Hand-over after the visit to the regional power utilities' joint purchasing office.

Their depots refurbish radio boards from smart meters. Staff press tiny aerial connectors home all day; fingers get sore and some connectors are missed. The utilities will tender for a bench-mounted six-axis collaborative robot arm with a 3D camera and a small electric gripper. With our other customers, count on 1,000 a year.

- **Work:** connectors are round, 2 to 3 mm across, 3 mm high, and need up to 25 N to seat. Sockets stand up to 20 mm above the bench and lie up to 0.8 mm off in each direction. Side push on a socket must stay under 4 N.
- **Arm:** 5 kg payload, tooling included. Reach 800 mm from the base axis with the tool straight down. Repeatability ±0.05 mm. At least 150°/s at the three lower axes and 200°/s at the wrist.
- **Duty:** two shifts, 8,000 hours before a gear is changed.
- **Mass:** 30 kg at most with tooling, as two fitters lift it.
- **Surroundings:** dusty workshop, people alongside. Arm to IP54, safety to ISO 10218-1, stop button on the bench. If power fails, the tool may drop 5 mm at most.
- **Supply:** our control box gives 48 V DC and EtherCAT through one M23 plug. Typical draw 150 W.
- **Must fit:** four M8 threads and two 6 mm dowels on a 132 mm circle in the bench; tool face to ISO 9409-1-50-4-M6; the depots' camera, 142 × 120 × 50 mm, 0.75 kg, with four M4 threads.
- **Repair:** depot fitters must change a circuit board with hand tools, the arm still on its bench.

Price weighs most in the scoring. Aim for a works cost of €12,000 without the camera.

We machine, paint and assemble. Suppliers nearby do forging, extrusion, plastics and rubber, sheet metal, sand and die casting, gear cutting, grinding, circuit boards and cable sets.

**Design reasoning**

**Reach, and what hangs on the shoulder**

I start at the sockets. The fingertips end 173 mm below the tool face, which is 105 mm below the fifth axis. Over a socket 20 mm high that axis stands at 298 mm, or 151 mm above a shoulder at 147 mm. With links of 427 and 357 mm and a 116 mm wrist step, the tool reaches √(784² − 151²) + 116 = 885 mm outward; as it runs 141 mm to one side of the base axis, that makes 896 mm from the axis. At the required 800 mm the elbow is still bent about 57°. An arm that only just reached would be straight there, and near straight a small move outward needs a very fast elbow.

For the wrist I weigh three axes crossing in one point against an offset wrist. The first is easier to compute, but needs drives threaded through one another. The offset wrist takes the same joint three times, so it wins on cost. The forearm runs 122 mm beside the upper arm; their thickest ends, 118 and 85 mm across, pass with 20 mm between them, so the elbow can fold far. A hand can be caught there, so the controller gets a safety-rated limit on the elbow's torque beyond what carries the arm. Measuring the clamping force sets its value before the arm works beside people; the limit may slow moves close to the base. I let the controller limit travel: ±160° at the elbow, ±360° elsewhere.

Stretched level, the shoulder holds about 125 N m by estimate: 5 × 9.81 × 0.9 = 44 from the payload, the rest from the arm. Pointing the tool outward, loaded at the fingertips, adds up to 5 × 9.81 × (0.326 − 0.116) = 10, so I size for 135 N m.

**One joint, in two sizes**

Six joints cut to their loads would be lightest, but would mean six sets of castings and motors. The cost aim settles it: two sizes, three of each.

A planetary gear with 3 arcminutes of play would let the tool wander 0.8 mm at 900 mm. I take hollow strain wave units at 100:1. The 85 mm frameless motor gives 1.9 × 100 × 0.75 = 142 N m; at 50:1 it would give 71, too little.

- **J1** carries no gravity torque, but its bearing takes the shoulder's moment as tilt. The small unit is good for about 124 N m, the large one for about 258, so J1 is large.
- **J2** needs 135 N m. The gear's continuous limit is 140, its peak 204.
- **J3** needs at least 5 × 9.81 × 0.473 + 4.3 × 9.81 × 0.357 = 38 N m. The small joint's 27 continuous and 37 peak won't do, so it is large too.
- **J4** sees at most 16 N m from 5 kg at the fingertips and about 3 from the wrist: 19 against 27 from the gear and 35 from the motor. **J5** needs about 15, **J6** about 3.

Each housing is a T. Reducer and stator carrier clamp a web between them. The rotor sits on a hollow steel shaft, and a tube fixed to the output runs back through it, with a 22 or 12 mm bore. The wires never touch a fast part, and the tube brings the output angle to a 19-bit encoder behind the brake. One count is 0.011 mm at 900 mm, fine enough for ±0.05.

The brakes give 3 × 100 = 300 N m and 0.6 × 100 = 60 N m at the outputs, over twice what hangs there. They close within 18 ms. Even without the rotors' inertia the tool falls only ½ × 14.7 × 0.018² = 2.4 mm before they bite.

**Links**

Milling housings from solid wastes most of the block, and welded tubes need more machined joints. At 3,000 housings a year of each size, gravity dies with sand cores pay, so base, housings, elbow and both arms are A356 castings. Iron would weigh 2.7 times as much and break the 30 kg limit.

The upper arm narrows to 87 mm with a 4.6 mm wall. At 204 N m its waist sees 9 MPa; the forearm, 66 mm with 3.9 mm, sees 18. Stiffness and casting set these walls.

Bolted outer flanges would stand out where people work. Instead the links join by spigots, 100 or 70 mm across, held by radial countersunk screws under a rubber band and clocked by a dowel. Each small link joint has 16 M3 screws. The forearm's root needs them as it bears the elbow's peak. At the J4 link joint, 8 would give an estimated 37 N m of friction at the loosest fit, equal to the peak, with only the dowel behind it. Sixteen give at least 2 × 37 = 74 N m, above the brake's 60 too, for 32 more screws an arm.

Caps are moulded ABS with four snap hooks, quicker than screws and opened with a blade. Shafts, carriers, tubes and output flanges are turned; small brackets are laser-cut sheet; the tooling is mostly milled. Gears, motors, brakes, encoders, bearings and seals are bought.

**The last millimetre**

A stiff hand 0.8 mm off would lean on the socket with the arm's full stiffness. Steering by the force sensor alone means moving a heavy arm to relieve a few newtons. I put a bought spring-centred slide unit between sensor and gripper, 1 mm each way. At 0.8 mm off in both directions it pushes √2 × (1 + 1.5 × 0.8) = 3.1 N.

Springs that soft can't carry the hand: at the stop they give 2.5 N, while plate, gripper and jaws alone weigh 3.3 N. So a taper pin locks the slides whenever the arm travels, and draws back 6 mm over the socket.

An upright gripper would reach 72 + 95 + 16 = 183 mm below the tool face before any finger. Leaning it 50° brings the fingertips to 173 mm. Steel tips with a V hold 2 to 3 mm connectors, and the V's roof presses them home. The camera hangs from a windowed bracket clamped under the tool face.

**Wires, building and repair**

At rated torque and speed a large joint draws 140 × 3.14 / 0.75 / 48 ≈ 12 A. The motor rail carries 16 A continuously, and 30 A for the seconds of a move, on six wires a pole from board to board through the tubes. The return also takes 1.6 A from boards, tool and brakes, so each of its wires carries (16 + 1.6) / 6 = 2.9 A, or 5.3 A in a move; beyond J4 three a pole are enough. A sealed arm has no fan, so each large drive passes its heat through an aluminium block to the housing wall. The stop ramps the arm down, then cuts motor and brake supply; controllers and gripper stay alive.

The camera's cables run outside, with a loop at every joint; the bores hold only the arm's own wires.

Each joint is built and tested on the bench. The arm then goes up from the base, with its inner cable sets and the bands put on along the way, then caps and tooling. For repair a cap snaps off, and the board lies on top with its plugs and screws in reach.

**Against the tender**

- Payload 5 kg with tooling: to be tested. The estimate is 135 of 140 N m at the shoulder, a margin under 4% that slightly heavier links would use up, so the links must be weighed and the sum redone before release. The tooling takes 1.9 kg of it; 5 kg on top would exceed the limit.
- Reach: met, 896 mm.
- Mass: met, 26.9 kg by estimate.
- Speed: rated 180 and 223°/s; to be tested at 48 V.
- Repeatability, IP54, 150 W: to be tested.
- ISO 10218-1: to be tested with the elbow's torque limit set; not met without it.
- Gear life: by the cube law, 8,000 hours at full stretch if the mean speed stays under 40°/s; to be tested.
- Connectors of 2 to 3 mm: met, the tips grip 1.7 to 3.1 mm. Offset of 0.8 mm: within the slides' 1 mm, but both ways it makes 1.13 mm, more than a 2 mm connector's radius. The camera must find each socket first; how closely is to be tested. Side push: 3.1 N from the springs; friction to be tested.
- Seating at 25 N: puts 25 × 0.0535 = 1.3 N m on sensor and slides, and takes up to 25 × 0.527 = 13 N m at the elbow, which its torque limit must leave free; to be tested.
- Drop on power failure: from rest 2.4 mm, plus 2.4 × 135 / (300 − 135) = 2.0 while the brakes stop the arm, so 4.4 of 5 mm; to be tested.
- Bench: bolt and dowel holes lie on the 132 mm circle, but the dowel holes still need a fit and a position tolerance. The stop button is drawn.
- Tool face: met, four M6 on 50 mm, recess 31.5 H7. M23 supply: met, 19 pins for 15 supply and 4 EtherCAT wires.
- Camera: size and mass fit; its threads' 50 × 28 mm spacing is assumed, and must be asked of the depots.
- Board change on the bench: to be tested. The wires on a joint's axis pass through the ring-shaped board, so the fitter must cut their tie and draw their plugs through its 28 or 18 mm hole.
- Cost: not costed; quotes must be set against the €12,000 before release. Two joint sizes, gravity dies and snap-on caps serve it.

One weak spot remains. Near whole turns the camera cables bend on 17 to 32 mm where they want about 40, so whole turns are for setting up only. The controller needs a narrower range for work, still to be worked out.

design.py (build123d, millimetres) builds the pieces and their assembly, and ends with product, the parts list, where each made piece names the folder of its shop programs. Its other words: bodies: what moves as one, the first standing still; joins: how the copies of a body hold; joints: a tree, each at 0 in the pose drawn; stops: copies that meet at the end of a range; couples: gears, screws, belts and cables; order: each copy with the way it comes from, and how far; show: about six seconds of the product at work; stands: false if it is held, hung or bolted down; mounted: what a wall, door or bench holds; part_of: the larger machine; yearly: how many are made in a year; spec: the ratings, loads, sizes and flows of such a product; drives: what moves each axis; tools: tool points with their payload; harnesses: wires and cables with their ends, holds and runs, cut to length; tolerances: datums, sizes and fits that matter, by piece. Part 1 of 4:

FILE: design.py
import functools
import math

from build123d import *


# ---------------------------------------------------------------- axes and pose
SHOULDER_HEIGHT = 147  # table to J2
UPPER_ARM = 427  # J2 to J3
FOREARM = 357  # J3 to J4
WRIST_OFFSET = 141  # J5 beside J1
WRIST_STEP = 116  # J4 to J6, along J5
TOOL_STEP = 105  # J5 to the tool face
SWING, LEAN, FOLD = 34, 4, 134.5

# ---------------------------------------------------------------- sizes that all joints share
RUNNING_GAP = 0.5  # between a housing and the link that it turns
SLIP = 0.04  # a spigot is this much under its bore
SNUG = 0.011  # between links it is h6 in H7, so that the rim screws draw the socket's wall onto it
RIM_TORQUE = {3: 1.8, 4: 4}  # N m on those screws
JOURNAL, POCKET, EASY = 0.006, 0.005, 0.013  # middles of the bearing seats' bands: k5 over, K6 under, g6 under
BOND = 0.06  # room for adhesive, on the diameter
LEAD_IN = 0.5
BAND_THICK, BAND_STRETCH = 1.5, 1.7  # a band is moulded this much under its seat
LIP = 1.5  # between a band's groove and the socket's face
KEY_PIN, KEY_PIN_LONG, KEY_HOLE, KEY_PIN_Z = 4, 8, 5.5, 4.5  # a dowel in each spigot clocks the link
KEY_PILOT = 2.5  # in the hollow arms the dowel stops on a shoulder, and only this much goes through
KEYWAY = (4, KEY_PIN + 0.045, 7.5)  # its round-ended slot in the socket's wall: deep, wide, long
KEYWAY_BAND = 0.015  # each way on the width, which is 4 D9 and leaves the m6 dowel 0.018 to 0.056 of play
ZERO_MARK = 0.5  # depth of the notches in housing and socket that line up at a joint's zero
CAP_WALL, CAP_HOLE = 2.5, 12
LID_THICK, LID_RECESS, LID_PLAY = 1, 1.3, 0.3  # the plates in the dishes of the wrist caps and of the elbow's cover
DISH, DISH_DEEP, DISH_ROUND = 31, 1.7, 12  # a wrist cap's face falls from this radius to its lid
PRY_NOTCH = (2, 6, 0.4)  # beside and under the elbow's lid, for a blade
WELL_D, WELL_BOSS, WELL_DRAFT = 6.4, 9.6, 1.5  # screw wells under that lid
# Four hooks snap each cap into its housing. Each bends 0.6 mm, a strain of 0.9%; a blade in the seam pushes them back.
HOOK_WIDE, HOOK_THICK, HOOK_PLAY, HOOK_DRAFT = 10, 1.5, 0.1, 0.7  # at the barb
BARB, BARB_LAND, BARB_LONG, BARB_TIP = 0.7, 0.6, 3.2, 1.1  # its lead-in slopes 23 degrees
CATCH_DEEP, CATCH_HIGH, CATCH_ROUND, LAND_ROUND = 0.75, 4, 8, 6  # the barb's groove, and the ends of groove and land
GASKET, GASKET_SHUT, GASKET_WIDE = 2, 1.6, 1.2  # 20 Shore A; squeezed 20%, it pushes a large cap against its hooks with 85 N
BOARD_THICK = 1.6
POST_ANGLES = (45, 135, 225, 315)  # standoffs under the board
POST_FLATS, POST_THREAD, TIE_POST = 5.5, 6, 25
CARRIER_POSTS = (0, *POST_ANGLES)  # the first, at the side port, takes a cable tie
BRAKE_ANGLES = (0, 120, 240)
ANCHOR_ANGLE, ANCHOR_SCREW, ANCHOR_TOE, ANCHOR_FACE = 315, 18.5, 22.5, 3  # the bracket that holds the wires on a joint's axis
ANCHOR_WIDE, ANCHOR_HIGH, ANCHOR_THICK, ANCHOR_TIE, ANCHOR_NECK = 7, 12.5, 2, 9, (4, 3)
GEAR_SCREWS, HUB_SCREWS = 12, 6
GEAR_RATIO = 100
SLOTS, POLES, AIR_GAP = 18, 20, 0.6  # of the motors
SEAL_WIDE, BEARING_WIDE, TUBE_BEARING_WIDE = 5, 7, 4
TUBE_EDGE = 0.2  # chamfers at a cable tube's encoder end
MOUTH_WALL, MOUTH_DEEP, MOUTH_FLANGE, MOUTH_R, MOUTH_PRESS = 1, 4, 1.2, 2, 0.1  # acetal bush at its other end, where the wires turn off the axis
WAVE_SQUEEZE = 0.3  # a wave washer is drawn this much higher than it sits
PILOT_HIGH = 3.5  # boss that centres the brake
DISC_THICK, DISC_GAP, DISC_FLOAT = 3, 0.1, 1  # the brake disc's air gap a side, and how far it can slide each way on the shaft's flats
FLATS_PLAY = 0.2  # across the flats, in the brake disc and the motor's encoder ring
ENCODER_HIGH, ENCODER_FOOT = 7, 3.5
RING_GAP, RING_WEB, RING_THICK, RING_HUB = 0.5, 3, 1.5, 2  # the motor's encoder ring is set on a feeler gauge of RING_GAP, then clamped
RING_LIP = 0.8  # the output's ring seats on the cable tube's end by a lip in its hub
RING_SCREW, RING_SCREW_ANGLES = (2, 2), (155, 245)  # set screws, reached over the low side of the cap's seam
CAST_STOCK = 1.5  # left on cast faces that are machined
CLEARANCE = {2.5: 2.9, 3: 3.4, 4: 4.5, 5: 5.5, 6: 6.6, 8: 9}
PITCH = {2: 0.4, 2.5: 0.45, 3: 0.5, 4: 0.7, 5: 0.8, 6: 1}
THREAD_DEEP = {2.5: 7, 3: 8, 4: 13, 6: 10.5}  # blind tapped holes
COUNTERBORE = {2.5: 5, 3: 6.5, 4: 8, 5: 10, 6: 11}
SUNK_HEAD, SUNK_BELOW = {3: 5.6, 4: 7.5}, 0.2  # DIN 965 heads, and how far they lie under a band


class Large:
    """J1, J2 and J3. The origin is where the joint's axis (z, toward the cap) meets the side port's axis (x)."""
    name = "Large"
    radius, front, port, top, band, wall = 59, 69.5, 77, 86, 9, 3.6
    rows = ((-front, radius, 2), (-40, 60.2, 2.06), (-10, 60.8, 2.15), (20, 60.4, 2.24), (50, 58.8, 2.3), (78, 55.6, 2.34))  # z, half width, fullness
    blend = (63, 67)  # the port runs out into the barrel this far above and below its axis
    seam = (13, 43, 65)  # height of the cap's seam at the back, in the middle and over the port
    cap_edge = 12  # between the cap's flank and its domed face
    hooks = ((45, 58.5, 48.5), (135, 60.5, 10))  # angle to each side, radius of the land in the housing, height of the catch
    lid, lid_fullness = 38.5, 3  # in the elbow's cover
    spigot, socket, rim_screws, root_screws, rim_screw = 100, 12, 12, 12, (4, 16)  # how links are joined under a band
    # strain wave unit, size 25, high-torque series
    gear_flange, gear_flange_t, gear_pcd, gear_body, gear_up, gear_down, gear_length = 107, 9, 98, 90, 21, 27.5, 55.5
    gear_bore, gear_shaft, output_d, output_pcd, input_d, input_pcd = 29, 35, 76, 66, 46, 40
    gear_screw, output_screw, hub_screw, web, seal = (4, 25), (5, 16), (3, 20), 8, 110
    # frameless motor 85 x 18
    stator, stack, winding, stator_rim, air_d, rotor_bore, rotor_step = 85, 18, 5.5, 2.2, 63, 51, -1
    carrier_flange, carrier_sleeve, carrier, window, window_r = 106, 95, 91, (16, 7), 37
    bearing, tube_bearing, tube_bore, wave = (30, 42), (25, 32), 22, (41.6, 35, 0.5, 2)
    brake, brake_high, brake_pcd, brake_screw, pilot = 66, 20, 59, (3, 30), 48
    post_pcd, post, board_d, board_hole, notch = 76, 30, 102, 28, (16, 8)
    press = 0.05  # the cable tube is this much over its bore
    # The gear's limits for mean and repeated torque; the motor gives 1.9 N m x 100 x 0.75. The 87 N m of the gear's name is for
    # 10,000 hours at 2000 rpm; with the arm level and 5 kg (125 N m) it lasts as long at a mean 670 rpm.
    rated, peak, speed = 140, 204, 180


class Wrist:
    """J4, J5 and J6, laid out in the same way."""
    name = "Wrist"
    radius, front, port, top, band, wall = 42.5, 62, 53.5, 83, 7.5, 3
    rows = ((-front, radius, 2), (-35, 42.8, 2), (-8, 42.85, 2), (20, 42.6, 2), (50, 42.2, 2), (top, 41.6, 2))
    blend = (49, 53)
    seam = (8, 38, 53)
    cap_edge, lid, lid_fullness = 7.5, 25, 2
    hooks = ((45, 40.2, 37.5), (135, 40.6, 7))
    spigot, socket, rim_screws, root_screws, rim_screw = 70, 10, 16, 16, (3, 12)  # the forearm's root bears the elbow's peak; at the others friction must outdo the brake
    # strain wave unit, size 17, short series
    gear_flange, gear_flange_t, gear_pcd, gear_body, gear_up, gear_down, gear_length = 77, 7, 71, 64, 20, 20, 48
    gear_bore, gear_shaft, output_d, output_pcd, input_d, input_pcd = 19, 24, 54, 40, 32, 27
    gear_screw, output_screw, hub_screw, web, seal = (3, 20), (3, 12), (2.5, 16), 7, 80
    # frameless motor 60 x 10
    stator, stack, winding, stator_rim, air_d, rotor_bore, rotor_step = 60, 10, 4.5, 1.8, 43, 33, 1.5
    carrier_flange, carrier_sleeve, carrier, window, window_r = 77, 68, 65, (12, 5), 26
    bearing, tube_bearing, tube_bore, wave = (20, 32), (15, 21), 12, (31.6, 26.4, 0.4, 1.6)
    brake, brake_high, brake_pcd, brake_screw, pilot = 48, 15, 42.5, (2.5, 25), 36
    post_pcd, post, board_d, board_hole, notch = 57, 35, 75, 18, (14, 6)
    press = 0.04
    rated, peak, speed = 27, 37, 223  # the gear's limits; the motor gives 0.5 N m x 100 x 0.7


for J in (Large, Wrist):  # heights along the joint's axis, from the output to the cap
    J.output_z = -J.front - RUNNING_GAP
    J.seat_z = J.output_z + J.gear_up
    J.web_z = J.seat_z + J.web
    J.gear_end_z = J.seat_z + J.gear_down
    J.input_z = J.output_z - 1 + J.gear_length
    J.rotor_z = J.input_z + J.rotor_step
    J.stack_z = J.rotor_z + 2
    J.hub_z = J.input_z + J.hub_screw[1] - 4.5
    J.tube_bearing_z = J.hub_z - 3 - TUBE_BEARING_WIDE
    J.floor_z = J.stack_z + J.stack + J.winding + 1
    J.back_z = J.floor_z + BEARING_WIDE
    J.encoder_z = J.back_z + J.brake_high
    J.disc_z = J.encoder_z - 2.5 - DISC_THICK
    J.flats_z = J.disc_z - 3 - DISC_FLOAT
    J.motor_ring_z = J.encoder_z + RING_GAP
    J.output_ring_z = J.motor_ring_z + RING_WEB + RING_GAP
    J.track_z = J.output_ring_z + RING_THICK
    J.shaft_end_z, J.tube_end_z = J.output_ring_z - 1, J.encoder_z + ENCODER_HIGH + 2 - RING_LIP
    J.board_z = J.back_z + J.post
    J.output_head_z = J.output_z - J.socket + J.output_screw[0] + 0.5
    J.brake_seat, J.brake_flats = J.bearing[0] - 0.2, J.bearing[0] - 1.8
    J.tube, J.tube_tail = J.tube_bearing[0] + 1, J.tube_bearing[0] - 0.2
    J.seal_z, J.mouth, J.back_seat = -J.front + SEAL_WIDE + LEAD_IN, J.gear_flange + 1, J.carrier_flange + 1
    J.band_seat, J.lip, J.collar = J.radius - BAND_THICK, J.radius - 1, LIP + J.band
    J.rims = (J.root_screws, *[J.rim_screws] * 4)  # screws in each of the five sockets
    J.arm_bore = J.spigot - 4 * J.rim_screw[0] - 2  # the rim screws end short of it
    J.throat = J.spigot - 7  # cast opening behind a socket
    J.catches = [(side * angle, land, z) for angle, land, z in J.hooks for side in (1, -1)]
WRIST_LID_Z = Wrist.top - DISH_DEEP - LID_RECESS

# A large joint's heat block stands on the stator carrier. One pad takes the bridge's 4.5 W from the board, and one gives them to the housing's wall.
BLOCK_WIDE, BLOCK_BORE, BLOCK_FLANK = 50, 68, 37  # it clears the brake, and its flanks pass between two standoffs
BLOCK_FACE, BLOCK_ARC = 54.3, 80  # its back follows the wall
BLOCK_LEDGE, BLOCK_LEDGE_Y, BLOCK_PCD, BLOCK_ANGLES = 24, 37, 78, (60, 120)  # its own two screws bear on a ledge under the gate drivers
BLOCK_LAND, BLOCK_SCREW_Y, BLOCK_HOLE = 7, 41, 3.5  # the board is screwed to a land at each side
BRIDGE_PAD, BRIDGE_PAD_SHUT, WALL_PAD, WALL_PAD_Z = (34, 11, 1), 0.8, (36, 14, 3), 2

SHOULDER_STEP = Large.port - Large.output_z  # J1 to the upper arm's middle
ELBOW_STEP = SHOULDER_STEP + WRIST_STEP - WRIST_OFFSET  # the upper arm's middle back to the forearm's

# ---------------------------------------------------------------- links
BASE_HIGH = SHOULDER_HEIGHT + Large.output_z
BASE_FOOT, BASE_EDGE = 155, 0.5
BASE_FLARE = ((77.3, 6), (69.5, 15.5), (63, 31), (60.2, 50), (Large.radius, BASE_HIGH - Large.collar))  # radius, height
BASE_ROOM = 98
BASE_PCD, BASE_BOLT_SEAT, BASE_SPOT = 132, 9, 15.5  # four M8 bolts, tightened to 20 N m: 12.5 kN each
BASE_WASHER = (8.4, 15, 1.6)  # ISO 7092, hardened; it bears on the casting with 110 MPa
BASE_SCOOP, BASE_SCOOP_R = 11, 69.9  # radius of a bolt pocket, and where its middle lies
BASE_DOWEL, BASE_DOWEL_DEEP = 6, 8
FLOOR_D, FLOOR_THICK, FLOOR_RECESS, FLOOR_PCD = 113, 1.5, 5, 105  # plate that closes the base from below
FLOOR_ANGLES = (20, 110, 200, 290)
INLET_Y, INLET_Z, INLET_PAD, INLET_BORE, INLET_HOLES = 72, 32, 36, 20, 19.8  # M23 flange socket at the back
BASE_PLUG_LONG = 66
BUSH_BORE, BUSH_LONG, BUSH_DEEP = 5.8, 6, 24  # grips the wires behind it

Large.arm_wall, Wrist.arm_wall, ELBOW_WALL = 4.6, 3.9, 3.6  # upper arm, forearm and elbow bend
UPPER_ARM_LONG = UPPER_ARM - 2 * Large.port
UPPER_ARM_WAIST = ((Large.radius, 0), (53, 35), (46.5, 78), (43.5, UPPER_ARM_LONG / 2), (46.5, 195), (53, 238), (Large.radius, UPPER_ARM_LONG))
ELBOW_FACE = -ELBOW_STEP - Large.output_z
ELBOW_PORT, ELBOW_SEAM, ELBOW_TOP, ELBOW_EDGE = 75, 50, 62, 5.5
ELBOW_ROWS = ((-52, 59.1, 2), (-30, 59, 2.04), (-5, 58.4, 2.2), (20, 57, 2.42), (40, 55, 2.56), (58, 52, 2.62))
ELBOW_BLEND = (46, 49)
ELBOW_WINDOW, ELBOW_DECK = 62, 7  # hand hole under the cover
ELBOW_GASKET, ELBOW_FOAM, ELBOW_FOAM_SHUT = (53.3, 2.6, 98), 3, 2  # half width, fullness and bore; free and squeezed
FOREARM_LONG = FOREARM - ELBOW_PORT - Wrist.port
FOREARM_WAIST = ((Wrist.radius, 0), (38.8, 32), (34.8, 72), (33.2, FOREARM_LONG / 2), (34.8, 156.5), (38.8, 196.5), (Wrist.radius, FOREARM_LONG))

# tool face to ISO 9409-1-50-4-M6
FLANGE_HIGH = TOOL_STEP + Wrist.output_z
ISO_RIM, ISO_RIM_HIGH, ISO_RECESS, ISO_RECESS_DEEP, ISO_PCD, ISO_PIN, ISO_DEEP = 63, 6.5, 31.5, 6, 50, 6, 8
FLANGE_ROOM, FLANGE_FLOOR = 66, 13
TOOL_BOARD_D, TOOL_BOARD_POST, TOOL_BOARD_PCD, TOOL_BOARD_ANGLES = 60, 5, 50, (15, 165, 270)
TOOL_BOARD_FLAT = 21  # room for the socket's tail
TOOL_ANCHOR_ANGLE = 0  # the bracket that holds the wires on the turning side of J6
BLANK_Z, BLANK_SCREW = 16, (4, 8)  # a sunk screw at the front shuts the port for the arm's leak test
OUTLET_Z, OUTLET_Y, OUTLET_THREAD, OUTLET_SPOT = 22, 41.5, 10, 15  # M8 tool socket at the back

# ---------------------------------------------------------------- tooling, from the tool face down
BRACKET_THICK, BRACKET_WIDE, BRACKET_REACH, BRACKET_SCREWS = 8, 64, 62, (-22, 0, 22)
BRACKET_WINDOW, BRACKET_WINDOW_X, PLATE_WINDOW, PLATE_WINDOW_Z, WINDOW_R = (20, 52), -35, (38, 42), -34, 6  # for lightness
ADAPTER_D, ADAPTER_THICK, ADAPTER_SINK, TOOL_PILOT, DOWEL_LONG = 80, 16, 11, 3, 30
RELIEF_R, RELIEF_WIDE, RELIEF_DEEP = 34.5, 6, 12  # a ring groove lightens the adapter from below
DOWEL_SLIP = ISO_PIN + 0.1  # the pilot centres the tooling; the dowel only clocks it
SENSOR_D, SENSOR_THICK, FLOAT_D, FLOAT_THICK, STACK_PCD, STACK_PILOT = 57, 12, 55, 30, 44, 20
FLOAT_PLATE, FLOAT_GAP = 12, 0.5  # the floating unit's moving half
FLOAT_TRAVEL, FLOAT_SLIDE, FLOAT_HEAD, FLOAT_NECK = 1, (22, 22, 11), (16, 14, 4), 8  # each way in x and y; its cross slide
LOCK_PIN, LOCK_TIP, LOCK_TAPER, LOCK_LONG, LOCK_HEAD = 6, 2.6, 3.5, 14, (8, 3)  # its lock: a pin whose taper centres the plate from any corner
LOCK_PCD, LOCK_ANGLE, LOCK_TRAVEL = 40, 78, 6
PIN, PIN_DEEP, PIN_SLIP, PIN_ANGLE = 3, 4, 3.02, 337.5  # a dowel clocks each piloted face of the tooling, half in each piece
PLATE_THICK, PLATE_WIDE, PLATE_TOP, PLATE_BOTTOM, PLATE_EAR, PLATE_EAR_WIDE = 5, 70, 18, -62, 95, 18
CAMERA = (50, 142, 120)
CAMERA_TOP, CAMERA_COVER = 13, 5
CAMERA_HOLES = ((-25, -22), (25, -22), (-25, -50), (25, -50))
CAMERA_PLUGS, CAMERA_PLUG_LONG = (-36, -52), 26  # data and supply, along its top; they pass 20 mm under J5's barrel
MOUNT_THICK, MOUNT_FRONT = 6, -19.5  # the mount's flange, and the upright face of its block, which is as wide as the gripper
MOUNT_PCD, MOUNT_SEAT, MOUNT_SOLE = 36, 7, 10  # its screws, the metal under their heads, and that over the gripper
MOUNT_WINDOW, MOUNT_WINDOW_R = 30, 4.5
GRIPPER, GRIPPER_TILT, GRIPPER_NOSE = (38, 26, 95), 50, (2, -128)  # its axis leans this far from the upright; y and z of its front face
GRIPPER_HOLES = (20, 36)  # from its front face
GRIPPER_SIDE_SCREWS = ((-7, 10), (1, 19))  # sunk in both sides of its case
GRIPPER_PINS, GRIPPER_PIN_X = (14, 37), 6  # two more locate the gripper, in a hole and a slot
JAW, JAW_X, JAW_TRAVEL = (14, 8, 16), 10, 2.5
JAW_HOLES = (5, 11.5)
BLADE, BLADE_PLAY, CHEEK = (8, 6), 0.08, 4  # the jaw's end, and the finger's cheeks that embrace it
FINGER_FRONT, FINGER_TOP, FINGER_BOTTOM = -52, -136, -162
FINGER_HOLE, FINGER_HOLES = 3, ((-40, -146), (-40, -154))  # through its side: y and z
TIP_THICK, TIP_END, TIP_HOLES, TIP_SHUT = 3, -173, (-142, -153), 0.1
TIP_SHANK, TIP_SUNK = 7.85, 1.5  # a tip lies in a groove of its finger
VEE_WIDE, VEE_HIGH, VEE_R = 2.2, 2, 0.8  # a 90 degree groove centres a connector of 2 to 3 mm, and its roof presses it home
KEYPAD_D, KEYPAD_HIGH = 42, 6
CAMERA_CABLES = (4.2, 4.8)  # data and supply
STRAP_WIDE, STRAP_THICK, STRAP_BORE = 3.6, 1.3, sum(CAMERA_CABLES)  # ties round the forearm's waist and J5's barrel, each with an eye for these cables
STRAP_EYE, STRAP_LOCK = (FOREARM_WAIST[3][0], 171, -77), 90  # the arm's radius, the eye's angle round it, and the cables' slant to its axis
WRIST_EYE, WRIST_LOCK, WRIST_STRAP_Z = (Wrist.radius + 0.1, 28, 137), -55, -57
SADDLE, SADDLE_SOLE, SADDLE_BASE, SADDLE_D, SADDLE_HIGH, SADDLE_SLOT = 16, 70, 2, 9, 4.2, (3, 1.2)  # tie mounts on the back of the other links

# ---------------------------------------------------------------- what stands on the table
FIXTURE, FIXTURE_AT, WORK = (300, 210, 10), (-381, 58), (210, 140, 6)
CONNECTOR = 3  # across and high
NEST_PIN, NEST_PINS = 5, 196  # two pins locate the nest
NEST_TAB = (44, 12)
STOP_BOX, STOP_BOX_AT = (68, 68, 68), (194, 300)
TABLE_HOLE = (160, 0)  # where the cables go down to the control box

# ---------------------------------------------------------------- frames
ALONG_X = Rot(0, 90, 0)
FLIP = Rot(180, 0, 0)
J1 = Pos(0, 0, SHOULDER_HEIGHT) * Rot(0, 0, -90 - SWING)
J2 = J1 * Pos(SHOULDER_STEP, 0, 0) * ALONG_X * Rot(0, 0, 180 + LEAN)
J3 = J2 * Pos(UPPER_ARM, 0, 0) * Rot(0, 0, 180)
ELBOW = J3 * Pos(0, 0, -ELBOW_STEP) * Rot(0, 0, 180 + FOLD) * FLIP
J4 = ELBOW * Pos(FOREARM, 0, 0) * Rot(0, 0, 180)
J5 = J4 * Pos(0, 0, -WRIST_STEP) * Rot(0, 0, LEAN + FOLD - 270) * Rot(0, -90, 0)
J6 = J5 * Pos(0, 0, -WRIST_STEP) * Rot(0, 0, -90) * Rot(0, -90, 0)
TOOL = Pos((J6 * Pos(0, 0, -TOOL_STEP)).position)
Large.places, Wrist.places = (J1, J2, J3), (J4, J5, J6)
# the faces of the sockets, z out of them
Large.sockets = (Pos(0, 0, BASE_HIGH), *(at * Pos(Large.port, 0, 0) * ALONG_X for at in Large.places), ELBOW * Pos(0, 0, ELBOW_FACE) * FLIP)
Wrist.sockets = (ELBOW * Pos(ELBOW_PORT, 0, 0) * ALONG_X, *(at * Pos(Wrist.port, 0, 0) * ALONG_X for at in Wrist.places), TOOL * Pos(0, 0, FLANGE_HIGH))
INLET = Pos(0, INLET_Y, INLET_Z) * Rot(-90, 0, 0)
INLET_BUSH = INLET * Pos(0, 0, -BUSH_DEEP)
OUTLET = Pos(0, OUTLET_Y, OUTLET_Z) * Rot(-90, 0, 0)
TOOL_PLUG = OUTLET * Rot(0, 0, 25)
STRAP = ELBOW * Pos(ELBOW_PORT + FOREARM_LONG / 2, 0, 0) * ALONG_X
WRIST_STRAP = J5 * Pos(0, 0, WRIST_STRAP_Z)
ADAPTER_Z = -BRACKET_THICK - ADAPTER_THICK
SENSOR_Z = ADAPTER_Z - SENSOR_THICK
FLOAT_Z = SENSOR_Z - FLOAT_THICK
HAND = Pos(0, *GRIPPER_NOSE) * Rot(-GRIPPER_TILT, 0, 0)  # the gripper's front face, z toward its tail


# ---------------------------------------------------------------- helpers
UP = (Align.CENTER, Align.CENTER, Align.MIN)
DOWN = (Align.CENTER, Align.CENTER, Align.MAX)


def ring_of(pcd, angles, z=0):
    """Places on a bolt circle: so many evenly spaced, or at these angles."""
    angles = [360 * k / angles for k in range(angles)] if isinstance(angles, int) else angles
    return [Rot(0, 0, a) * Pos(pcd / 2, 0, z) for a in angles]


def rim_of(J, radius, count=None):
    """Places of the radial screws round a socket, z outward."""
    count = count or J.rim_screws
    return [Rot(0, 0, 360 * (k + 0.5) / count) * Pos(radius, 0, -LIP - J.band / 2) * ALONG_X for k in range(count)]


def key_of(J):
    """The mouth of the dowel's hole in a spigot that stands in its socket, z outward."""
    return Pos(J.spigot / 2, 0, -KEY_PIN_Z) * ALONG_X


def broken(corners):
    """Corners (radius, z) of a turned outline; a third number chamfers that corner."""
    points = []
    for k, corner in enumerate(corners):
        here = Vector(corner[:2])
        beside = [Vector(c[:2]) for c in (corners[k - 1], corners[(k + 1) % len(corners)])]
        points += [here + (p - here).normalized() * corner[2] for p in beside] if len(corner) > 2 else [here]
    return [(p.X, p.Y) for p in points]


def half_section(*corners):
    """A sketch to revolve about Z."""
    with BuildSketch(Plane.XZ) as sketch:
        with BuildLine():
            Polyline(broken(corners), close=True)
        make_face()
    return sketch.sketch


def ring_section(inner, outer, low, high):
    return half_section((inner / 2, low), (outer / 2, low), (outer / 2, high), (inner / 2, high))


def squircle(z, half, fullness):
    """A level section between a circle (fullness 2) and a square."""
    turns = [math.radians(a) for a in range(0, 360, 15)]
    reach = [half / (abs(math.cos(t)) ** fullness + abs(math.sin(t)) ** fullness) ** (1 / fullness) for t in turns]
    points = [Vector(-r * math.cos(t), -r * math.sin(t), z) for r, t in zip(reach, turns)]
    return Face(Wire([Edge.make_spline(points, periodic=True, parameters=list(range(len(points) + 1)))]))


# ---------------------------------------------------------------- the skin
@functools.cache
def barrel(rows, wall=0):
    """A joint's barrel from its output end to the rim of its cap, or the room inside that wall."""
    with BuildPart() as body:
        loft([squircle(z, half - wall, fullness) for z, half, fullness in rows])
    return body.part


@functools.cache
def neck(rows, wall, radius, x, blend):
    """A side port that flows from a circle at x into the barrel."""
    def meets(start, way):
        return min(barrel(rows, wall).find_intersection_points(Axis(start, way)), key=lambda hit: (hit[0] - start).length)

    ribs = []
    for angle in range(-90, 270, 10):
        across, high = math.cos(math.radians(angle)), math.sin(math.radians(angle))
        start = Vector(x, radius * across, radius * high)
        corner = meets(start, (-1, 0, 0))[0]
        outward = Vector(1, 0, 0).rotate(Axis.Z, (math.degrees(math.asin(radius / (rows[0][1] - wall + 0.1))) * 0.7 + 27) * across)
        end, normal = meets(outward * 100 + Vector(0, 0, high * (sum(blend) + high * (blend[0] - blend[1])) / 2), -outward)
        tangent = (corner - end) - normal * (corner - end).dot(normal)
        end -= normal * 0.15
        poles = (start, start + (corner - start) * 0.7, end + tangent * 0.7, end)
        rib = [sum((p * (math.comb(3, k) * t ** k * (1 - t) ** (3 - k)) for k, p in enumerate(poles)), Vector()) for t in (0, 0.2, 0.4, 0.6, 0.8, 1)]
        ribs.append([*rib, Vector(0, start.Y, start.Z) * 0.7])
    rings = [Wire([Edge.make_spline(list(points), periodic=True, parameters=list(range(len(ribs) + 1)))]) for points in zip(*ribs)]
    return Solid(Shell([Face(rings[0]), *Shell.make_loft(rings[:-1]).faces(), *Shell.make_loft(rings[-2:], True).faces(), Face(rings[-1])]))


def seam_arc(J, lift=0):
    """The cap's seam seen from the side: centre (x, z) and radius."""
    arc = Edge.make_three_point_arc(*[(x, z + lift) for x, z in zip((-J.radius, 0, J.radius), J.seam)])
    return arc.arc_center.X, arc.arc_center.Y, arc.radius


def over_seam(J, lift=0, beyond=8):
    """All that lies on the cap's side of the seam."""
    x, z, radius = seam_arc(J, lift)
    reach = J.radius + beyond
    points = [(u, z + math.sqrt(radius ** 2 - (u - x) ** 2)) for u in (-reach, 0, reach)]
    with BuildPart() as room:
        with BuildSketch(Plane.XZ):
            with BuildLine():
                ThreePointArc(points)
                Polyline(points[2], (reach, 2 * J.top), (-reach, 2 * J.top), points[0])
            make_face()
        extrude(amount=2 * reach, both=True)
    return room.part


@functools.cache
def housing_skin(J):
    with BuildPart() as skin:
        add(barrel(J.rows))
        add(neck(J.rows, 0, J.radius, J.port - J.collar, J.blend))
    return skin.part


@functools.cache
def elbow_skin():
    with BuildPart() as skin:
        add(barrel(ELBOW_ROWS))
        add(neck(ELBOW_ROWS, 0, Wrist.radius, ELBOW_PORT - Wrist.collar, ELBOW_BLEND))
    return skin.part


@functools.cache
def cover_skin(wall=0):
    """The elbow's barrel closed by a rounded rim and a low crown, or the room inside."""
    rim_z, half, fullness = ELBOW_ROWS[-1]
    with BuildPart() as skin:
        add(barrel(ELBOW_ROWS, wall))
        if wall:
            split(bisect_by=Plane.XY.offset(rim_z - wall), keep=Keep.BOTTOM)
        fillet(skin.faces().sort_by(Axis.Z)[-1].edges(), ELBOW_EDGE - wall)
        crown_z = ELBOW_TOP - (LID_RECESS + wall if wall else 0)
        loft([squircle(rim_z - wall, half - ELBOW_EDGE - 0.5, fullness), squircle(crown_z, Large.lid + 2, Large.lid_fullness)], ruled=True)
    return skin.part


def domed_skin(wall):
    """The barrel's sections run on over a soft rim into a low dome."""
    rows, top = Large.rows[2:], Large.top - wall
    flank = [(half - wall, z - wall * (z == rows[-1][0])) for z, half, _ in rows]
    with BuildSketch() as section:
        with BuildLine():
            Spline(*flank)
            TangentArc((0, top), flank[-1], tangent=(1, 0))
            Polyline((0, top), (0, rows[0][0]), flank[0])
        make_face()
        fillet(section.vertices().sort_by_distance((*flank[-1], 0))[0], Large.cap_edge - wall)
    outline = Wire(section.edges().filter_by(GeomType.LINE, reverse=True))
    fullness = Edge.make_spline([(n, z) for z, _, n in (*rows, (Large.top, 0, rows[-1][2]))])
    points = sorted(outline.positions([k / 40 for k in range(41)]), key=lambda p: p.Y)[:-1]
    with BuildPart() as skin:
        loft([squircle(p.Y, p.X, (fullness @ ((p.Y - rows[0][0]) / (Large.top - rows[0][0]))).X) for p in points])
    return skin.part


def dished_skin(wall):
    """A round barrel with a well rounded rim, whose face falls to the lid's recess."""
    flank, top, floor = [(half - wall, min(z, Wrist.top - wall)) for z, half, _ in Wrist.rows], Wrist.top - wall, WRIST_LID_Z - wall
    recess = [(Wrist.lid + wall / 2, floor)] if wall else [(Wrist.lid, floor + LID_RECESS), (Wrist.lid, floor)]
    with BuildPart() as skin:
        with BuildSketch(Plane.XZ) as section:
            with BuildLine():
                Spline(*flank)
                Polyline(flank[-1], (DISH, top), *recess, (0, floor), (0, -Wrist.front), flank[0])
            make_face()
            for corner, radius in ((flank[-1], Wrist.cap_edge - wall), ((DISH, top), DISH_ROUND - 2 * wall)):
                fillet(section.vertices().sort_by_distance((*corner, 0))[0], radius)
        revolve(axis=Axis.Z)
    return skin.part


@functools.cache
def cap_skin(J, wall=0):
    """A joint's cap before it is cut at the seam, or the room inside."""
    return domed_skin(wall) if J is Large else dished_skin(wall)


def lid_outline(J, z, play=0):
    if J.lid_fullness == 2:
        return Face(Wire.make_circle(J.lid - play, Plane.XY.offset(z)))
    return squircle(z, J.lid - play, J.lid_fullness)


def waist_section(waist, corners):
    """A sketch to revolve: a spline through the waist's points, closed over these corners."""
    with BuildSketch(Plane.XZ) as sketch:
        with BuildLine():
            Spline(*waist)
            Polyline(broken([waist[-1], *corners, waist[0]]))
        make_face()
    return sketch.sketch


@functools.cache
def bolt_pockets():
    with BuildPart() as pockets:
        with BuildSketch(Plane.XY.offset(BASE_BOLT_SEAT + 1)):
            with BuildSketch(mode=Mode.PRIVATE) as scoop:
                Polygon((-2 * BASE_SCOOP, 0), (14, -20.8), (14, 20.8), align=None)
                fillet(scoop.vertices().sort_by(Axis.X)[0], BASE_SCOOP)
            with PolarLocations(BASE_SCOOP_R, 4, start_angle=45):
                add(scoop.sketch)
        extrude(amount=BASE_HIGH, taper=-0.7)
    return pockets.part


def base_skin():
    with BuildPart() as skin:
        revolve(waist_section(BASE_FLARE, [(0, BASE_FLARE[-1][1]), (0, 0), (BASE_FOOT / 2, 0)]), Axis.Z)
        add(bolt_pockets(), mode=Mode.SUBTRACT)
    return skin.part


# ---------------------------------------------------------------- castings
def socket_section(J):
    """The end of a link that takes a spigot: the band's groove and the lip outside, face on z = 0."""
    return half_section((0, -J.collar), (J.band_seat, -J.collar), (J.band_seat, -LIP), (J.lip, -LIP), (J.lip, 0), (0, 0))


def zero_mark(J):
    """A V notch across an end face on z = 0."""
    with BuildPart() as notch:
        with BuildSketch(Plane.YZ.offset(J.spigot / 2)):
            Polygon((0, -ZERO_MARK), (2 * ZERO_MARK, ZERO_MARK), (-2 * ZERO_MARK, ZERO_MARK), align=None)
        extrude(amount=J.radius + 1 - J.spigot / 2)
    return notch.part


@functools.cache
def socket_cuts(J, count=None):
    """Its bore with the dowel's slot, its zero mark, and the countersunk holes that the band hides."""
    d = J.rim_screw[0]
    with BuildPart() as hole:
        revolve(half_section((0, 1), (SUNK_HEAD[d] / 2 + SUNK_BELOW + 1, 1), (CLEARANCE[d] / 2, (CLEARANCE[d] - SUNK_HEAD[d]) / 2 - SUNK_BELOW), (CLEARANCE[d] / 2, -10), (0, -10)), Axis.Z)
    with BuildPart() as cuts:
        revolve(half_section((0, -J.socket), (J.spigot / 2, -J.socket), (J.spigot / 2, -LEAD_IN), (J.spigot / 2 + LEAD_IN, 0), (0, 0)), Axis.Z)
        with Locations(rim_of(J, J.band_seat, count)):
            add(hole.part)
        with BuildSketch():
            with Locations((J.spigot / 2, 0)):
                SlotOverall(2 * KEYWAY[0], KEYWAY[1])
        extrude(amount=-KEYWAY[2])
        add(zero_mark(J))
    return cuts.part


@functools.cache
def housing_room(J):
    """The cored room behind the web, with the side port's throat."""
    with BuildPart() as room:
        add(barrel(J.rows, J.wall))
        add(neck(J.rows, J.wall, J.radius - J.wall - 0.5, J.port - J.socket - 2.5, (J.blend[0] - 4, J.blend[1] - 5)))
        with Locations(Pos(J.port, 0, 0) * ALONG_X):
            Cylinder(J.throat / 2, J.socket + 4, align=DOWN)
        split(bisect_by=Plane.XY.offset(J.web_z + 1))
    return room.part


def hook_arc(land):
    """The angle that a hook's land spans."""
    return math.degrees((HOOK_WIDE + 1) / land)


@functools.cache
def hook_seats(J):
    """Four lands in the wall centre the cap by its hooks; the barbs catch in a groove at the foot of each."""
    with BuildPart() as seats:
        for angle, land, z in J.catches:
            for reach, end, high in ((land, LAND_ROUND, J.top - z), (land + CATCH_DEEP, CATCH_ROUND, CATCH_HIGH)):
                with BuildSketch(Plane.XY.offset(z - CATCH_HIGH)):
                    with BuildLine(mode=Mode.PRIVATE):
                        path = CenterArc((0, 0), reach - end, angle - hook_arc(land) / 2, hook_arc(land))
                    SlotArc(path, 2 * end)
                extrude(amount=high, dir=(0, 0, 1))
    return seats.part


def housing(J):
    """The T-shaped housing of one joint. Gear unit and stator carrier clamp its web between them."""
    with BuildPart() as part:
        add(housing_skin(J))
        add(over_seam(J), mode=Mode.SUBTRACT)
        revolve(socket_section(J).moved(Pos(J.port, 0, 0) * ALONG_X), Axis.X)
        add(housing_room(J), mode=Mode.SUBTRACT)
        add(hook_seats(J), mode=Mode.SUBTRACT)
        seal_z, mouth, back = J.seal_z, J.mouth / 2, J.back_seat / 2
        revolve(half_section((0, -J.front), (J.seal / 2 + LEAD_IN, -J.front), (J.seal / 2, -J.front + LEAD_IN), (J.seal / 2, seal_z), (mouth, seal_z), (mouth, J.seat_z),
                             (J.gear_body / 2, J.seat_z, LEAD_IN), (J.gear_body / 2, J.web_z), (back, J.web_z), (back, J.web_z + 2), (0, J.web_z + 2)), Axis.Z, mode=Mode.SUBTRACT)
        with Locations(ring_of(J.gear_pcd, GEAR_SCREWS, J.seat_z)):
            Cylinder(CLEARANCE[J.gear_screw[0]] / 2, J.web, align=UP, mode=Mode.SUBTRACT)
        with Locations(Pos(J.port, 0, 0) * ALONG_X):
            add(socket_cuts(J), mode=Mode.SUBTRACT)
        with Locations(Pos(0, 0, -J.front) * Rot(0, 180, 0)):
            add(zero_mark(J), mode=Mode.SUBTRACT)
    return part.part


def make_large_housing():
    return housing(Large)


def make_wrist_housing():
    return housing(Wrist)


def inlet_pad():
    """The boss for the base's socket, as cast: drafted toward the top."""
    with BuildPart() as pad:
        with BuildSketch(Plane.XZ.offset(-Large.throat / 2)) as face:
            high = INLET_Z + INLET_PAD / 2
            Polygon((-INLET_PAD / 2 - 2, 2), (INLET_PAD / 2 + 2, 2), (INLET_PAD / 2, high), (-INLET_PAD / 2, high), align=None)
            fillet(face.vertices().group_by(Axis.Y)[-1], 8)
        extrude(amount=-INLET_Y)
        split(bisect_by=Plane((0, INLET_Y + 1, high), z_dir=Vector(0, -1, 0).rotate(Axis.X, 2)))
    return pad.part


INLET_SCREWS = [INLET * at for at in GridLocations(INLET_HOLES, INLET_HOLES, 2, 2)]
BASE_BOLTS = ring_of(BASE_PCD, POST_ANGLES, BASE_BOLT_SEAT)
BASE_DOWELS = ring_of(BASE_PCD, 2)
FLOOR_SCREWS = ring_of(FLOOR_PCD, FLOOR_ANGLES, FLOOR_RECESS - FLOOR_THICK)


def make_base():
    with BuildPart() as part:
        add(base_skin())
        add(inlet_pad())
        foot = BASE_FOOT / 2  # the sole's edge is broken
        revolve(half_section((foot - BASE_EDGE, 0), (foot + BASE_EDGE, 0), (foot + BASE_EDGE, 2 * BASE_EDGE)), Axis.Z, mode=Mode.SUBTRACT)
        with Locations(INLET):
            Box(2 * INLET_PAD, INLET_PAD + 4, 10, align=UP, mode=Mode.SUBTRACT)
        revolve(socket_section(Large).moved(Large.sockets[0]), Axis.Z)
        revolve(half_section((0, 0), (FLOOR_D / 2 + 0.5, 0), (FLOOR_D / 2 + 0.5, FLOOR_RECESS), (BASE_ROOM / 2, FLOOR_RECESS),
                             (Large.throat / 2, BASE_HIGH), (0, BASE_HIGH)), Axis.Z, mode=Mode.SUBTRACT)
        with Locations(Large.sockets[0]):
            add(socket_cuts(Large), mode=Mode.SUBTRACT)
        with Locations(BASE_BOLTS):
            Cylinder(CLEARANCE[8] / 2, BASE_BOLT_SEAT, align=DOWN, mode=Mode.SUBTRACT)
            Cylinder(BASE_SPOT / 2, BASE_HIGH, align=UP, mode=Mode.SUBTRACT)
        with Locations(BASE_DOWELS):
            Cylinder(BASE_DOWEL / 2, BASE_DOWEL_DEEP, align=UP, mode=Mode.SUBTRACT)
        with Locations(FLOOR_SCREWS):
            Cylinder(3 / 2, FLOOR_THICK + THREAD_DEEP[3], align=UP, mode=Mode.SUBTRACT)
        with Locations(INLET):
            Cylinder(INLET_BORE / 2, 30, align=DOWN, mode=Mode.SUBTRACT)
        with Locations(INLET_SCREWS):
            Cylinder(2.5 / 2, THREAD_DEEP[2.5], align=DOWN, mode=Mode.SUBTRACT)
    return part.part


def arm_room(J, waist, past=0):
    """The cored room of a waisted arm, which narrows to a thick ring in each spigot."""
    long, bore, spigot = waist[-1][1], J.arm_bore / 2, J.socket - LEAD_IN + past
    outside = Edge.make_spline([Vector(p) for p in waist])
    inside = [(p.X - J.arm_wall, p.Y) for p in outside.positions([0.06, 0.17, 0.33, 0.5, 0.67, 0.83, 0.94])]
    return waist_section(inside, [(bore, long - 2), (bore, long + spigot), (0, long + spigot), (0, -spigot), (bore, -spigot), (bore, 2)])


def arm_holes(J, long):
    return [*rim_of(J, J.spigot / 2, J.root_screws), *(Pos(0, 0, long) * FLIP * at for at in rim_of(J, J.spigot / 2))]


def arm_keys(J, long):
    return [key_of(J), Pos(0, 0, long) * FLIP * key_of(J)]


def arm(J, waist):
    long, r, spigot = waist[-1][1], (J.spigot - SNUG) / 2, J.socket - LEAD_IN
    with BuildPart() as part:
        revolve(waist_section(waist, [(r, long), (r, long + spigot, LEAD_IN), (0, long + spigot), (0, -spigot), (r, -spigot, LEAD_IN), (r, 0)]), Axis.Z)
        revolve(arm_room(J, waist), Axis.Z, mode=Mode.SUBTRACT)
        with Locations(arm_holes(J, long)):
            Cylinder(J.rim_screw[0] / 2, 3 * J.rim_screw[0], align=DOWN, mode=Mode.SUBTRACT)
        with Locations(arm_keys(J, long)):
            Cylinder(KEY_PILOT / 2, 3 * J.rim_screw[0], align=DOWN, mode=Mode.SUBTRACT)
            Cylinder(KEY_PIN / 2, KEY_HOLE, align=DOWN, mode=Mode.SUBTRACT)
    return part.part


def make_upper_arm():
    return arm(Large, UPPER_ARM_WAIST)


def make_forearm():
    return arm(Wrist, FOREARM_WAIST)


@functools.cache
def elbow_room():
    with BuildPart() as room:
        add(barrel(ELBOW_ROWS, ELBOW_WALL))
        add(neck(ELBOW_ROWS, ELBOW_WALL, Wrist.spigot / 2 + 1, ELBOW_PORT - Wrist.socket - 3, (39, 39)))
        split(bisect_by=Plane.XY.offset(ELBOW_SEAM - ELBOW_DECK), keep=Keep.BOTTOM)
        split(bisect_by=Plane.XY.offset(ELBOW_FACE + Large.socket + 4.5))
        with Locations(Pos(ELBOW_PORT, 0, 0) * ALONG_X):
            Cylinder(Wrist.throat / 2, Wrist.socket + 5, align=DOWN)
        Cylinder(Large.throat / 2, -ELBOW_FACE, align=DOWN)
        Cylinder(ELBOW_WINDOW / 2, ELBOW_SEAM, align=UP)
    return room.part


def make_elbow_bend():
    to_j3, to_forearm = Pos(0, 0, ELBOW_FACE) * FLIP, Pos(ELBOW_PORT, 0, 0) * ALONG_X
    with BuildPart() as part:
        add(elbow_skin())
        split(bisect_by=Plane.XY.offset(ELBOW_FACE + Large.collar))
        split(bisect_by=Plane.XY.offset(ELBOW_SEAM), keep=Keep.BOTTOM)
        revolve(socket_section(Large).moved(to_j3), Axis.Z)
        revolve(socket_section(Wrist).moved(to_forearm), Axis.X)
        add(elbow_room(), mode=Mode.SUBTRACT)
        for J, at in ((Large, to_j3), (Wrist, to_forearm)):
            with Locations(at):
                add(socket_cuts(J, J.root_screws), mode=Mode.SUBTRACT)
        with Locations(ring_of(Large.post_pcd, POST_ANGLES, ELBOW_SEAM)):
            Cylinder(3 / 2, ELBOW_DECK, align=DOWN, mode=Mode.SUBTRACT)
    return part.part


# ---------------------------------------------------------------- covers
@functools.cache
def cap_hooks(J):
    """Each hangs from a drafted pad on the cap's wall."""
    lean, hooks = math.tan(math.radians(HOOK_DRAFT)), []
    for angle, land, z in J.catches:
        face, tip = land - HOOK_PLAY, z - BARB_LONG
        back, taper = face - HOOK_THICK, (J.top - tip) * lean
        with BuildPart() as hook:
            with BuildSketch(Plane.YZ):
                Polygon((-HOOK_WIDE / 2, tip), (HOOK_WIDE / 2, tip), (HOOK_WIDE / 2 + taper, J.top), (-HOOK_WIDE / 2 - taper, J.top), align=None)
            extrude(amount=2 * land)
            revolve(half_section((back, tip), (back + BARB_TIP, tip), (face + BARB, z - BARB_LAND), (face + BARB, z), (face, z), (face, J.top), (back - taper, J.top)), Axis.Z, mode=Mode.INTERSECT)
        hooks.append(Rot(0, 0, angle) * hook.part)
    with BuildPart() as part:
        add(hooks)
        add(cap_skin(J, 1), mode=Mode.INTERSECT)
    return part.part


def cap(J):
    with BuildPart() as part:
        add(cap_skin(J))
        add(cap_skin(J, CAP_WALL), mode=Mode.SUBTRACT)
        add(over_seam(J, GASKET_SHUT), mode=Mode.INTERSECT)
        add(cap_hooks(J))
        if J is Wrist:  # where the sprue stood; the key pad's lead passes here
            with Locations((0, 0, WRIST_LID_Z)):
                Hole(CAP_HOLE / 2, CAP_WALL)
    return part.part


def make_large_cap():
    return cap(Large)


def make_wrist_cap():
    return cap(Wrist)


def cover_hollows():
    """The lid's recess and the screw wells under it."""
    floor = ELBOW_TOP - LID_RECESS
    with BuildPart() as hollows:
        extrude(lid_outline(Large, floor), amount=LID_RECESS + 1, dir=(0, 0, 1))
        with BuildSketch(Plane.XY.offset(floor - PRY_NOTCH[2])):
            with Locations((Large.lid - 0.5, 0)):
                RectangleRounded(2 * PRY_NOTCH[0], PRY_NOTCH[1], 1)
        extrude(amount=LID_RECESS + 1)
        with BuildSketch(Plane.XY.offset(ELBOW_SEAM + CAP_WALL)):
            with Locations(ring_of(Large.post_pcd, POST_ANGLES)):
                Circle(WELL_D / 2)
        extrude(amount=ELBOW_TOP - ELBOW_SEAM - CAP_WALL, taper=-WELL_DRAFT)
    return hollows.part


def over_elbow():
    return Solid.make_box(200, 200, 100, Plane((-100, -100, ELBOW_SEAM + ELBOW_FOAM_SHUT)))


def make_elbow_cover(drilled=True):
    with BuildPart() as part:
        add(cover_skin())
        add(cover_skin(CAP_WALL), mode=Mode.SUBTRACT)
        add(over_elbow(), mode=Mode.INTERSECT)
        with BuildSketch(Plane.XY.offset(ELBOW_SEAM)):
            with Locations(ring_of(Large.post_pcd, POST_ANGLES)):
                Circle(WELL_BOSS / 2)
        extrude(amount=ELBOW_TOP - LID_RECESS - 1 - ELBOW_SEAM, taper=-WELL_DRAFT)
        add(cover_hollows(), mode=Mode.SUBTRACT)
        with Locations(ring_of(Large.post_pcd, POST_ANGLES, ELBOW_TOP)):
            Hole(CLEARANCE[3] / 2, ELBOW_TOP - ELBOW_SEAM)
        if drilled:  # where the sprue stood
            with Locations((0, 0, ELBOW_TOP)):
                Hole(CAP_HOLE / 2, 2 * LID_RECESS + CAP_WALL)
    return part.part


def lid(J, hole=0):
    with BuildPart() as part:
        extrude(lid_outline(J, 0, LID_PLAY), amount=LID_THICK, dir=(0, 0, 1))
        if hole:
            Hole(hole / 2)
    return part.part


def make_large_lid():
    return lid(Large)


def make_wrist_lid():
    return lid(Wrist)


def make_key_pad_lid():
    return lid(Wrist, CAP_HOLE)


def seam_outline(J, wall):
    """The cap's seam seen along the axis, so far in from the skin."""
    seam = (barrel(J.rows, wall) - over_seam(J)).faces().filter_by(GeomType.CYLINDER)[0].outer_wire()
    points = [(p.X, p.Y) for p in seam.positions([k % 24 / 24 for k in range(25)])]
    return Face(Wire([Edge.make_three_point_arc(*points[k:k + 3]) for k in range(0, 24, 2)]))


def gasket(J):
    with BuildPart() as part:
        with BuildSketch():
            add(seam_outline(J, 0.2))
            add(seam_outline(J, 0.2 + GASKET_WIDE), mode=Mode.SUBTRACT)
        extrude(amount=J.top)
        add(over_seam(J), mode=Mode.INTERSECT)
        add(over_seam(J, GASKET), mode=Mode.SUBTRACT)
    return part.part


def make_large_gasket():
    return gasket(Large)


def make_wrist_gasket():
    return gasket(Wrist)


def elbow_gasket_outline():
    return squircle(0, *ELBOW_GASKET[:2])


def make_elbow_gasket():
    with BuildPart() as part:
        extrude(elbow_gasket_outline(), amount=ELBOW_FOAM, dir=(0, 0, 1))
        Hole(ELBOW_GASKET[2] / 2)
    return part.part


def band(J):
    """The blue rubber band that is stretched over a ring of screws."""
    with BuildPart() as part:
        revolve(ring_section(2 * J.band_seat - BAND_STRETCH, 2 * J.radius, -J.band, 0), Axis.Z)
    return part.part


def make_large_band():
    return band(Large)


def make_wrist_band():
    return band(Wrist)


def make_base_plate():
    with BuildPart() as part:
        Cylinder(FLOOR_D / 2, FLOOR_THICK, align=UP)
        with Locations(ring_of(FLOOR_PCD, FLOOR_ANGLES)):
            Hole(CLEARANCE[3] / 2)
    return part.part


# ---------------------------------------------------------------- turned pieces of a joint
def output_flange_outline(J):
    """Outside from the link's side to the gear's; inside from the gear's side; the seat of the tube's collar."""
    z, low, r = J.output_z, J.output_z - J.socket, (J.spigot - SNUG) / 2
    top, collar, recess = z + SEAL_WIDE + 2, J.gear_body / 2 + 0.75, J.gear_shaft / 2 + 1.5
    return ([(r, low, 2 * LEAD_IN), (r, top, LEAD_IN)],
            [(collar, top, 0.3), (collar, z + 2), (J.output_d / 2, z + 2, 0.3), (J.output_d / 2, z), (recess, z), (recess, z - 2), (J.tube / 2, z - 2)],
            [(J.tube / 2, low + 2, 0.3), (J.tube / 2 + 1.5, low + 2), (J.tube / 2 + 1.5, low, 0.3)])

def output_flange(J):
    with BuildPart() as part:
        revolve(half_section(*sum(output_flange_outline(J), [])), Axis.Z)
        with Locations([at * FLIP for at in ring_of(J.output_pcd, GEAR_SCREWS, J.output_z - J.socket)]):
            d = J.output_screw[0]
            CounterBoreHole(CLEARANCE[d] / 2, COUNTERBORE[d] / 2, d + 0.5)
        with Locations([Pos(0, 0, J.output_z) * at for at in rim_of(J, J.spigot / 2)]):
            Cylinder(J.rim_screw[0] / 2, THREAD_DEEP[J.rim_screw[0]], align=DOWN, mode=Mode.SUBTRACT)
        with Locations(Pos(0, 0, J.output_z) * key_of(J)):
            Cylinder(KEY_PIN / 2, KEY_HOLE, align=DOWN, mode=Mode.SUBTRACT)
            with Locations(Pos(0, 0, -KEY_HOLE) * FLIP):  # the drill's point
                Cone(KEY_PIN / 2, 0, 0.3 * KEY_PIN, align=UP, mode=Mode.SUBTRACT)
    return part.part


def make_large_output_flange():
    return output_flange(Large)


def make_wrist_output_flange():
    return output_flange(Wrist)


def cable_tube_outline(J):
    """Outside, from the collar to the encoder's end."""
    low, seat, journal = J.output_z - J.socket, (J.tube + J.press) / 2, (J.tube_bearing[0] - EASY) / 2
    shoulder, tail = J.tube_bearing_z - 0.3, J.tube_bearing_z + TUBE_BEARING_WIDE + 1
    return [(J.tube / 2 + 1.25, low), (J.tube / 2 + 1.25, low + 2, 0.3), (seat, low + 2), (seat, J.output_z - 1), (J.tube / 2 - 0.1, J.output_z), (J.tube / 2 - 0.1, shoulder),
            (journal, shoulder), (journal, tail), (J.tube_tail / 2, tail + 1), (J.tube_tail / 2, J.tube_end_z, TUBE_EDGE)]


def mouth_seat(J):
    """Inside, from the collar's end."""
    low, seat = J.output_z - J.socket, J.tube_bore / 2 + MOUTH_WALL
    return [(seat, low, LEAD_IN), (seat, low + MOUTH_DEEP + 0.3), (J.tube_bore / 2, low + MOUTH_DEEP + 0.3, 0.3)]


def cable_tube(J):
    """It turns with the output, keeps the wires off the rotor, and brings the output's angle to the encoder."""
    with BuildPart() as part:
        revolve(half_section(*cable_tube_outline(J), (J.tube_bore / 2, J.tube_end_z, TUBE_EDGE), *mouth_seat(J)[::-1]), Axis.Z)
    return part.part


def make_large_cable_tube():
    return cable_tube(Large)


def make_wrist_cable_tube():
    return cable_tube(Wrist)


def mouth_bush(J):
    """Pressed into the tube up to its flange, which lies under z = 0."""
    bore, seat, rim = J.tube_bore / 2 - 0.1, (J.tube_bore + MOUTH_PRESS) / 2 + MOUTH_WALL, J.tube / 2 + 1.25
    with BuildPart() as part:
        revolve(half_section((bore, -MOUTH_FLANGE), (rim, -MOUTH_FLANGE), (rim, 0), (seat, 0, 0.3), (seat, MOUTH_DEEP, 0.3), (bore - 0.1, MOUTH_DEEP)), Axis.Z)
        for k, radius in ((0, MOUTH_R), (-1, MOUTH_FLANGE - 0.4)):
            fillet(part.faces().sort_by(Axis.Z)[0].edges().sort_by(SortBy.RADIUS)[k], radius)
    return part.part


def make_large_mouth_bush():
    return mouth_bush(Large)


def make_wrist_mouth_bush():
    return mouth_bush(Wrist)


def rotor_shaft_outline(J):
    """Outside and inside, both from the gear's end."""
    low, collar, seat = J.input_z - 3, J.rotor_bore / 2 + 2, (J.rotor_bore - BOND) / 2
    shoulder, journal, bore = J.bearing[0] / 2 + 1, (J.bearing[0] + JOURNAL) / 2, J.tube_bearing[0] / 2 + 0.5
    pocket, stop = (J.tube_bearing[1] - POCKET) / 2, J.tube_bearing_z + TUBE_BEARING_WIDE
    return ([(collar, low, 0.3), (collar, J.rotor_z, 0.3), (seat, J.rotor_z), (seat, J.hub_z, LEAD_IN), (shoulder, J.hub_z), (shoulder, J.floor_z), (journal, J.floor_z),
             (journal, J.back_z), (J.brake_seat / 2, J.back_z + 1), (J.brake_seat / 2, J.shaft_end_z, 0.3)],
            [(J.input_d / 2, low, 0.3), (J.input_d / 2, J.input_z), (pocket, J.input_z, 0.3), (pocket, stop), (pocket - 1, stop), (pocket - 1, stop + 0.5),
             (bore, stop + 0.5), (bore, J.shaft_end_z)])


def rotor_shaft(J):
    outside, inside = rotor_shaft_outline(J)
    with BuildPart() as part:
        revolve(half_section(*outside, *inside[::-1]), Axis.Z)
        with Locations(ring_of(J.input_pcd, HUB_SCREWS, J.input_z)):
            Cylinder(CLEARANCE[J.hub_screw[0]] / 2, J.hub_z - J.input_z, align=UP, mode=Mode.SUBTRACT)
        with Locations(ring_of(J.brake_flats + 4, 2, J.flats_z)):  # two flats drive the brake disc and the encoder ring
            Box(4, J.brake_seat, J.shaft_end_z - J.flats_z, align=UP, mode=Mode.SUBTRACT)
    return part.part


def make_large_rotor_shaft():
    return rotor_shaft(Large)


def make_wrist_rotor_shaft():
    return rotor_shaft(Wrist)


def stator_carrier_outline(J):
    """Outside and inside, both from the flange."""
    flange_z, step_z, top = J.web_z + 2 * J.gear_screw[0], J.gear_end_z + 1, J.back_z + PILOT_HIGH
    seat, stop_z, spring_z = (J.stator + BOND) / 2, J.stack_z + J.stack, J.back_z + J.wave[3]
    return ([(J.carrier_flange / 2, J.web_z, 0.3), (J.carrier_flange / 2, flange_z, 0.3), (J.carrier_sleeve / 2, flange_z), (J.carrier_sleeve / 2, step_z + 1),
             (J.carrier / 2, step_z + 3), (J.carrier / 2, J.back_z, LEAD_IN), ((J.pilot - SLIP) / 2, J.back_z), ((J.pilot - SLIP) / 2, top, LEAD_IN)],
            [(J.gear_body / 2, J.web_z, LEAD_IN), (J.gear_body / 2, step_z), (seat, step_z, LEAD_IN), (seat, stop_z), (J.stator / 2 - 1, stop_z), (J.stator / 2 - 1, J.floor_z),
             (J.bearing[1] / 2, J.floor_z, LEAD_IN), (J.bearing[1] / 2, spring_z), (J.wave[1] / 2 - 0.5, spring_z), (J.wave[1] / 2 - 0.5, top)])


def carrier_threads(J):
    """For the standoffs and, in the large joints, the heat block."""
    return ring_of(J.post_pcd, CARRIER_POSTS, J.back_z) + ring_of(BLOCK_PCD, BLOCK_ANGLES if J is Large else (), J.back_z)


def stator_carrier(J):
    outside, inside = stator_carrier_outline(J)
    with BuildPart() as part:
        revolve(half_section(*outside, *inside[::-1]), Axis.Z)
        with Locations(ring_of(J.gear_pcd, GEAR_SCREWS, J.web_z)):
            Cylinder(J.gear_screw[0] / 2, 2 * J.gear_screw[0], align=UP, mode=Mode.SUBTRACT)
        with Locations(carrier_threads(J)):
            Cylinder(3 / 2, BEARING_WIDE, align=DOWN, mode=Mode.SUBTRACT)
        with Locations(ring_of(J.brake_pcd, BRAKE_ANGLES, J.back_z)):
            Cylinder(J.brake_screw[0] / 2, BEARING_WIDE, align=DOWN, mode=Mode.SUBTRACT)
        with BuildSketch(Plane.XY.offset(J.floor_z)):  # window for the motor's leads
            with Locations((-J.window_r, 0)):
                SlotOverall(*J.window, rotation=90)
        extrude(amount=BEARING_WIDE, mode=Mode.SUBTRACT)
    return part.part


def make_large_stator_carrier():
    return stator_carrier(Large)


def make_wrist_stator_carrier():
    return stator_carrier(Wrist)


# ---------------------------------------------------------------- cooling of the large drives
BLOCK_SCREWS = ring_of(BLOCK_PCD, BLOCK_ANGLES, BLOCK_LEDGE)
BRIDGE_SCREWS = [Pos(side * (BLOCK_WIDE - BLOCK_LAND) / 2, BLOCK_SCREW_Y) for side in (-1, 1)]
BLOCK_THREADS = [at * Pos(0, 0, Large.post) for at in BRIDGE_SCREWS]


def heat_block_section():
    with BuildSketch() as sketch:
        with Locations((0, BLOCK_FACE - BLOCK_ARC)):
            Circle(BLOCK_ARC)
        half = BLOCK_WIDE / 2
        knee = half / math.tan(math.radians(BLOCK_FLANK))
        Polygon((0, 0), (half, knee), (half, BLOCK_ARC), (-half, BLOCK_ARC), (-half, knee), align=None, mode=Mode.INTERSECT)
        Circle(BLOCK_BORE / 2, mode=Mode.SUBTRACT)
        fillet(sketch.vertices(), 1)
    return sketch.sketch


def make_heat_block():
    with BuildPart() as part:
        extrude(heat_block_section(), amount=Large.post)
        with Locations((0, 0, Large.post)):
            Box(2 * BLOCK_WIDE, 2 * BLOCK_LEDGE_Y, Large.post - BLOCK_LEDGE, align=DOWN, mode=Mode.SUBTRACT)
            Box(BLOCK_WIDE - 2 * BLOCK_LAND, 2 * BLOCK_ARC, BRIDGE_PAD_SHUT, align=DOWN, mode=Mode.SUBTRACT)
        with Locations(BLOCK_SCREWS):
            Hole(CLEARANCE[3] / 2)
        with Locations(BLOCK_THREADS):
            Hole(3 / 2, THREAD_DEEP[3])
    return part.part


def make_bridge_pad():
    with BuildPart() as part:
        with Locations((0, BLOCK_LEDGE_Y + BRIDGE_PAD[1] / 2, Large.post - BRIDGE_PAD_SHUT)):
            Box(*BRIDGE_PAD, align=UP)
    return part.part


def make_wall_pad():
    """As it sticks to the block's back."""
    wide, high, thick = WALL_PAD
    with BuildPart() as part:
        with BuildSketch(Plane.XY.offset(WALL_PAD_Z)):
            with Locations((0, BLOCK_FACE - BLOCK_ARC)):
                Circle(BLOCK_ARC + thick)
                Circle(BLOCK_ARC, mode=Mode.SUBTRACT)
            Rectangle(wide, BLOCK_ARC, align=(Align.CENTER, Align.MIN), mode=Mode.INTERSECT)
        extrude(amount=high)
    return part.part
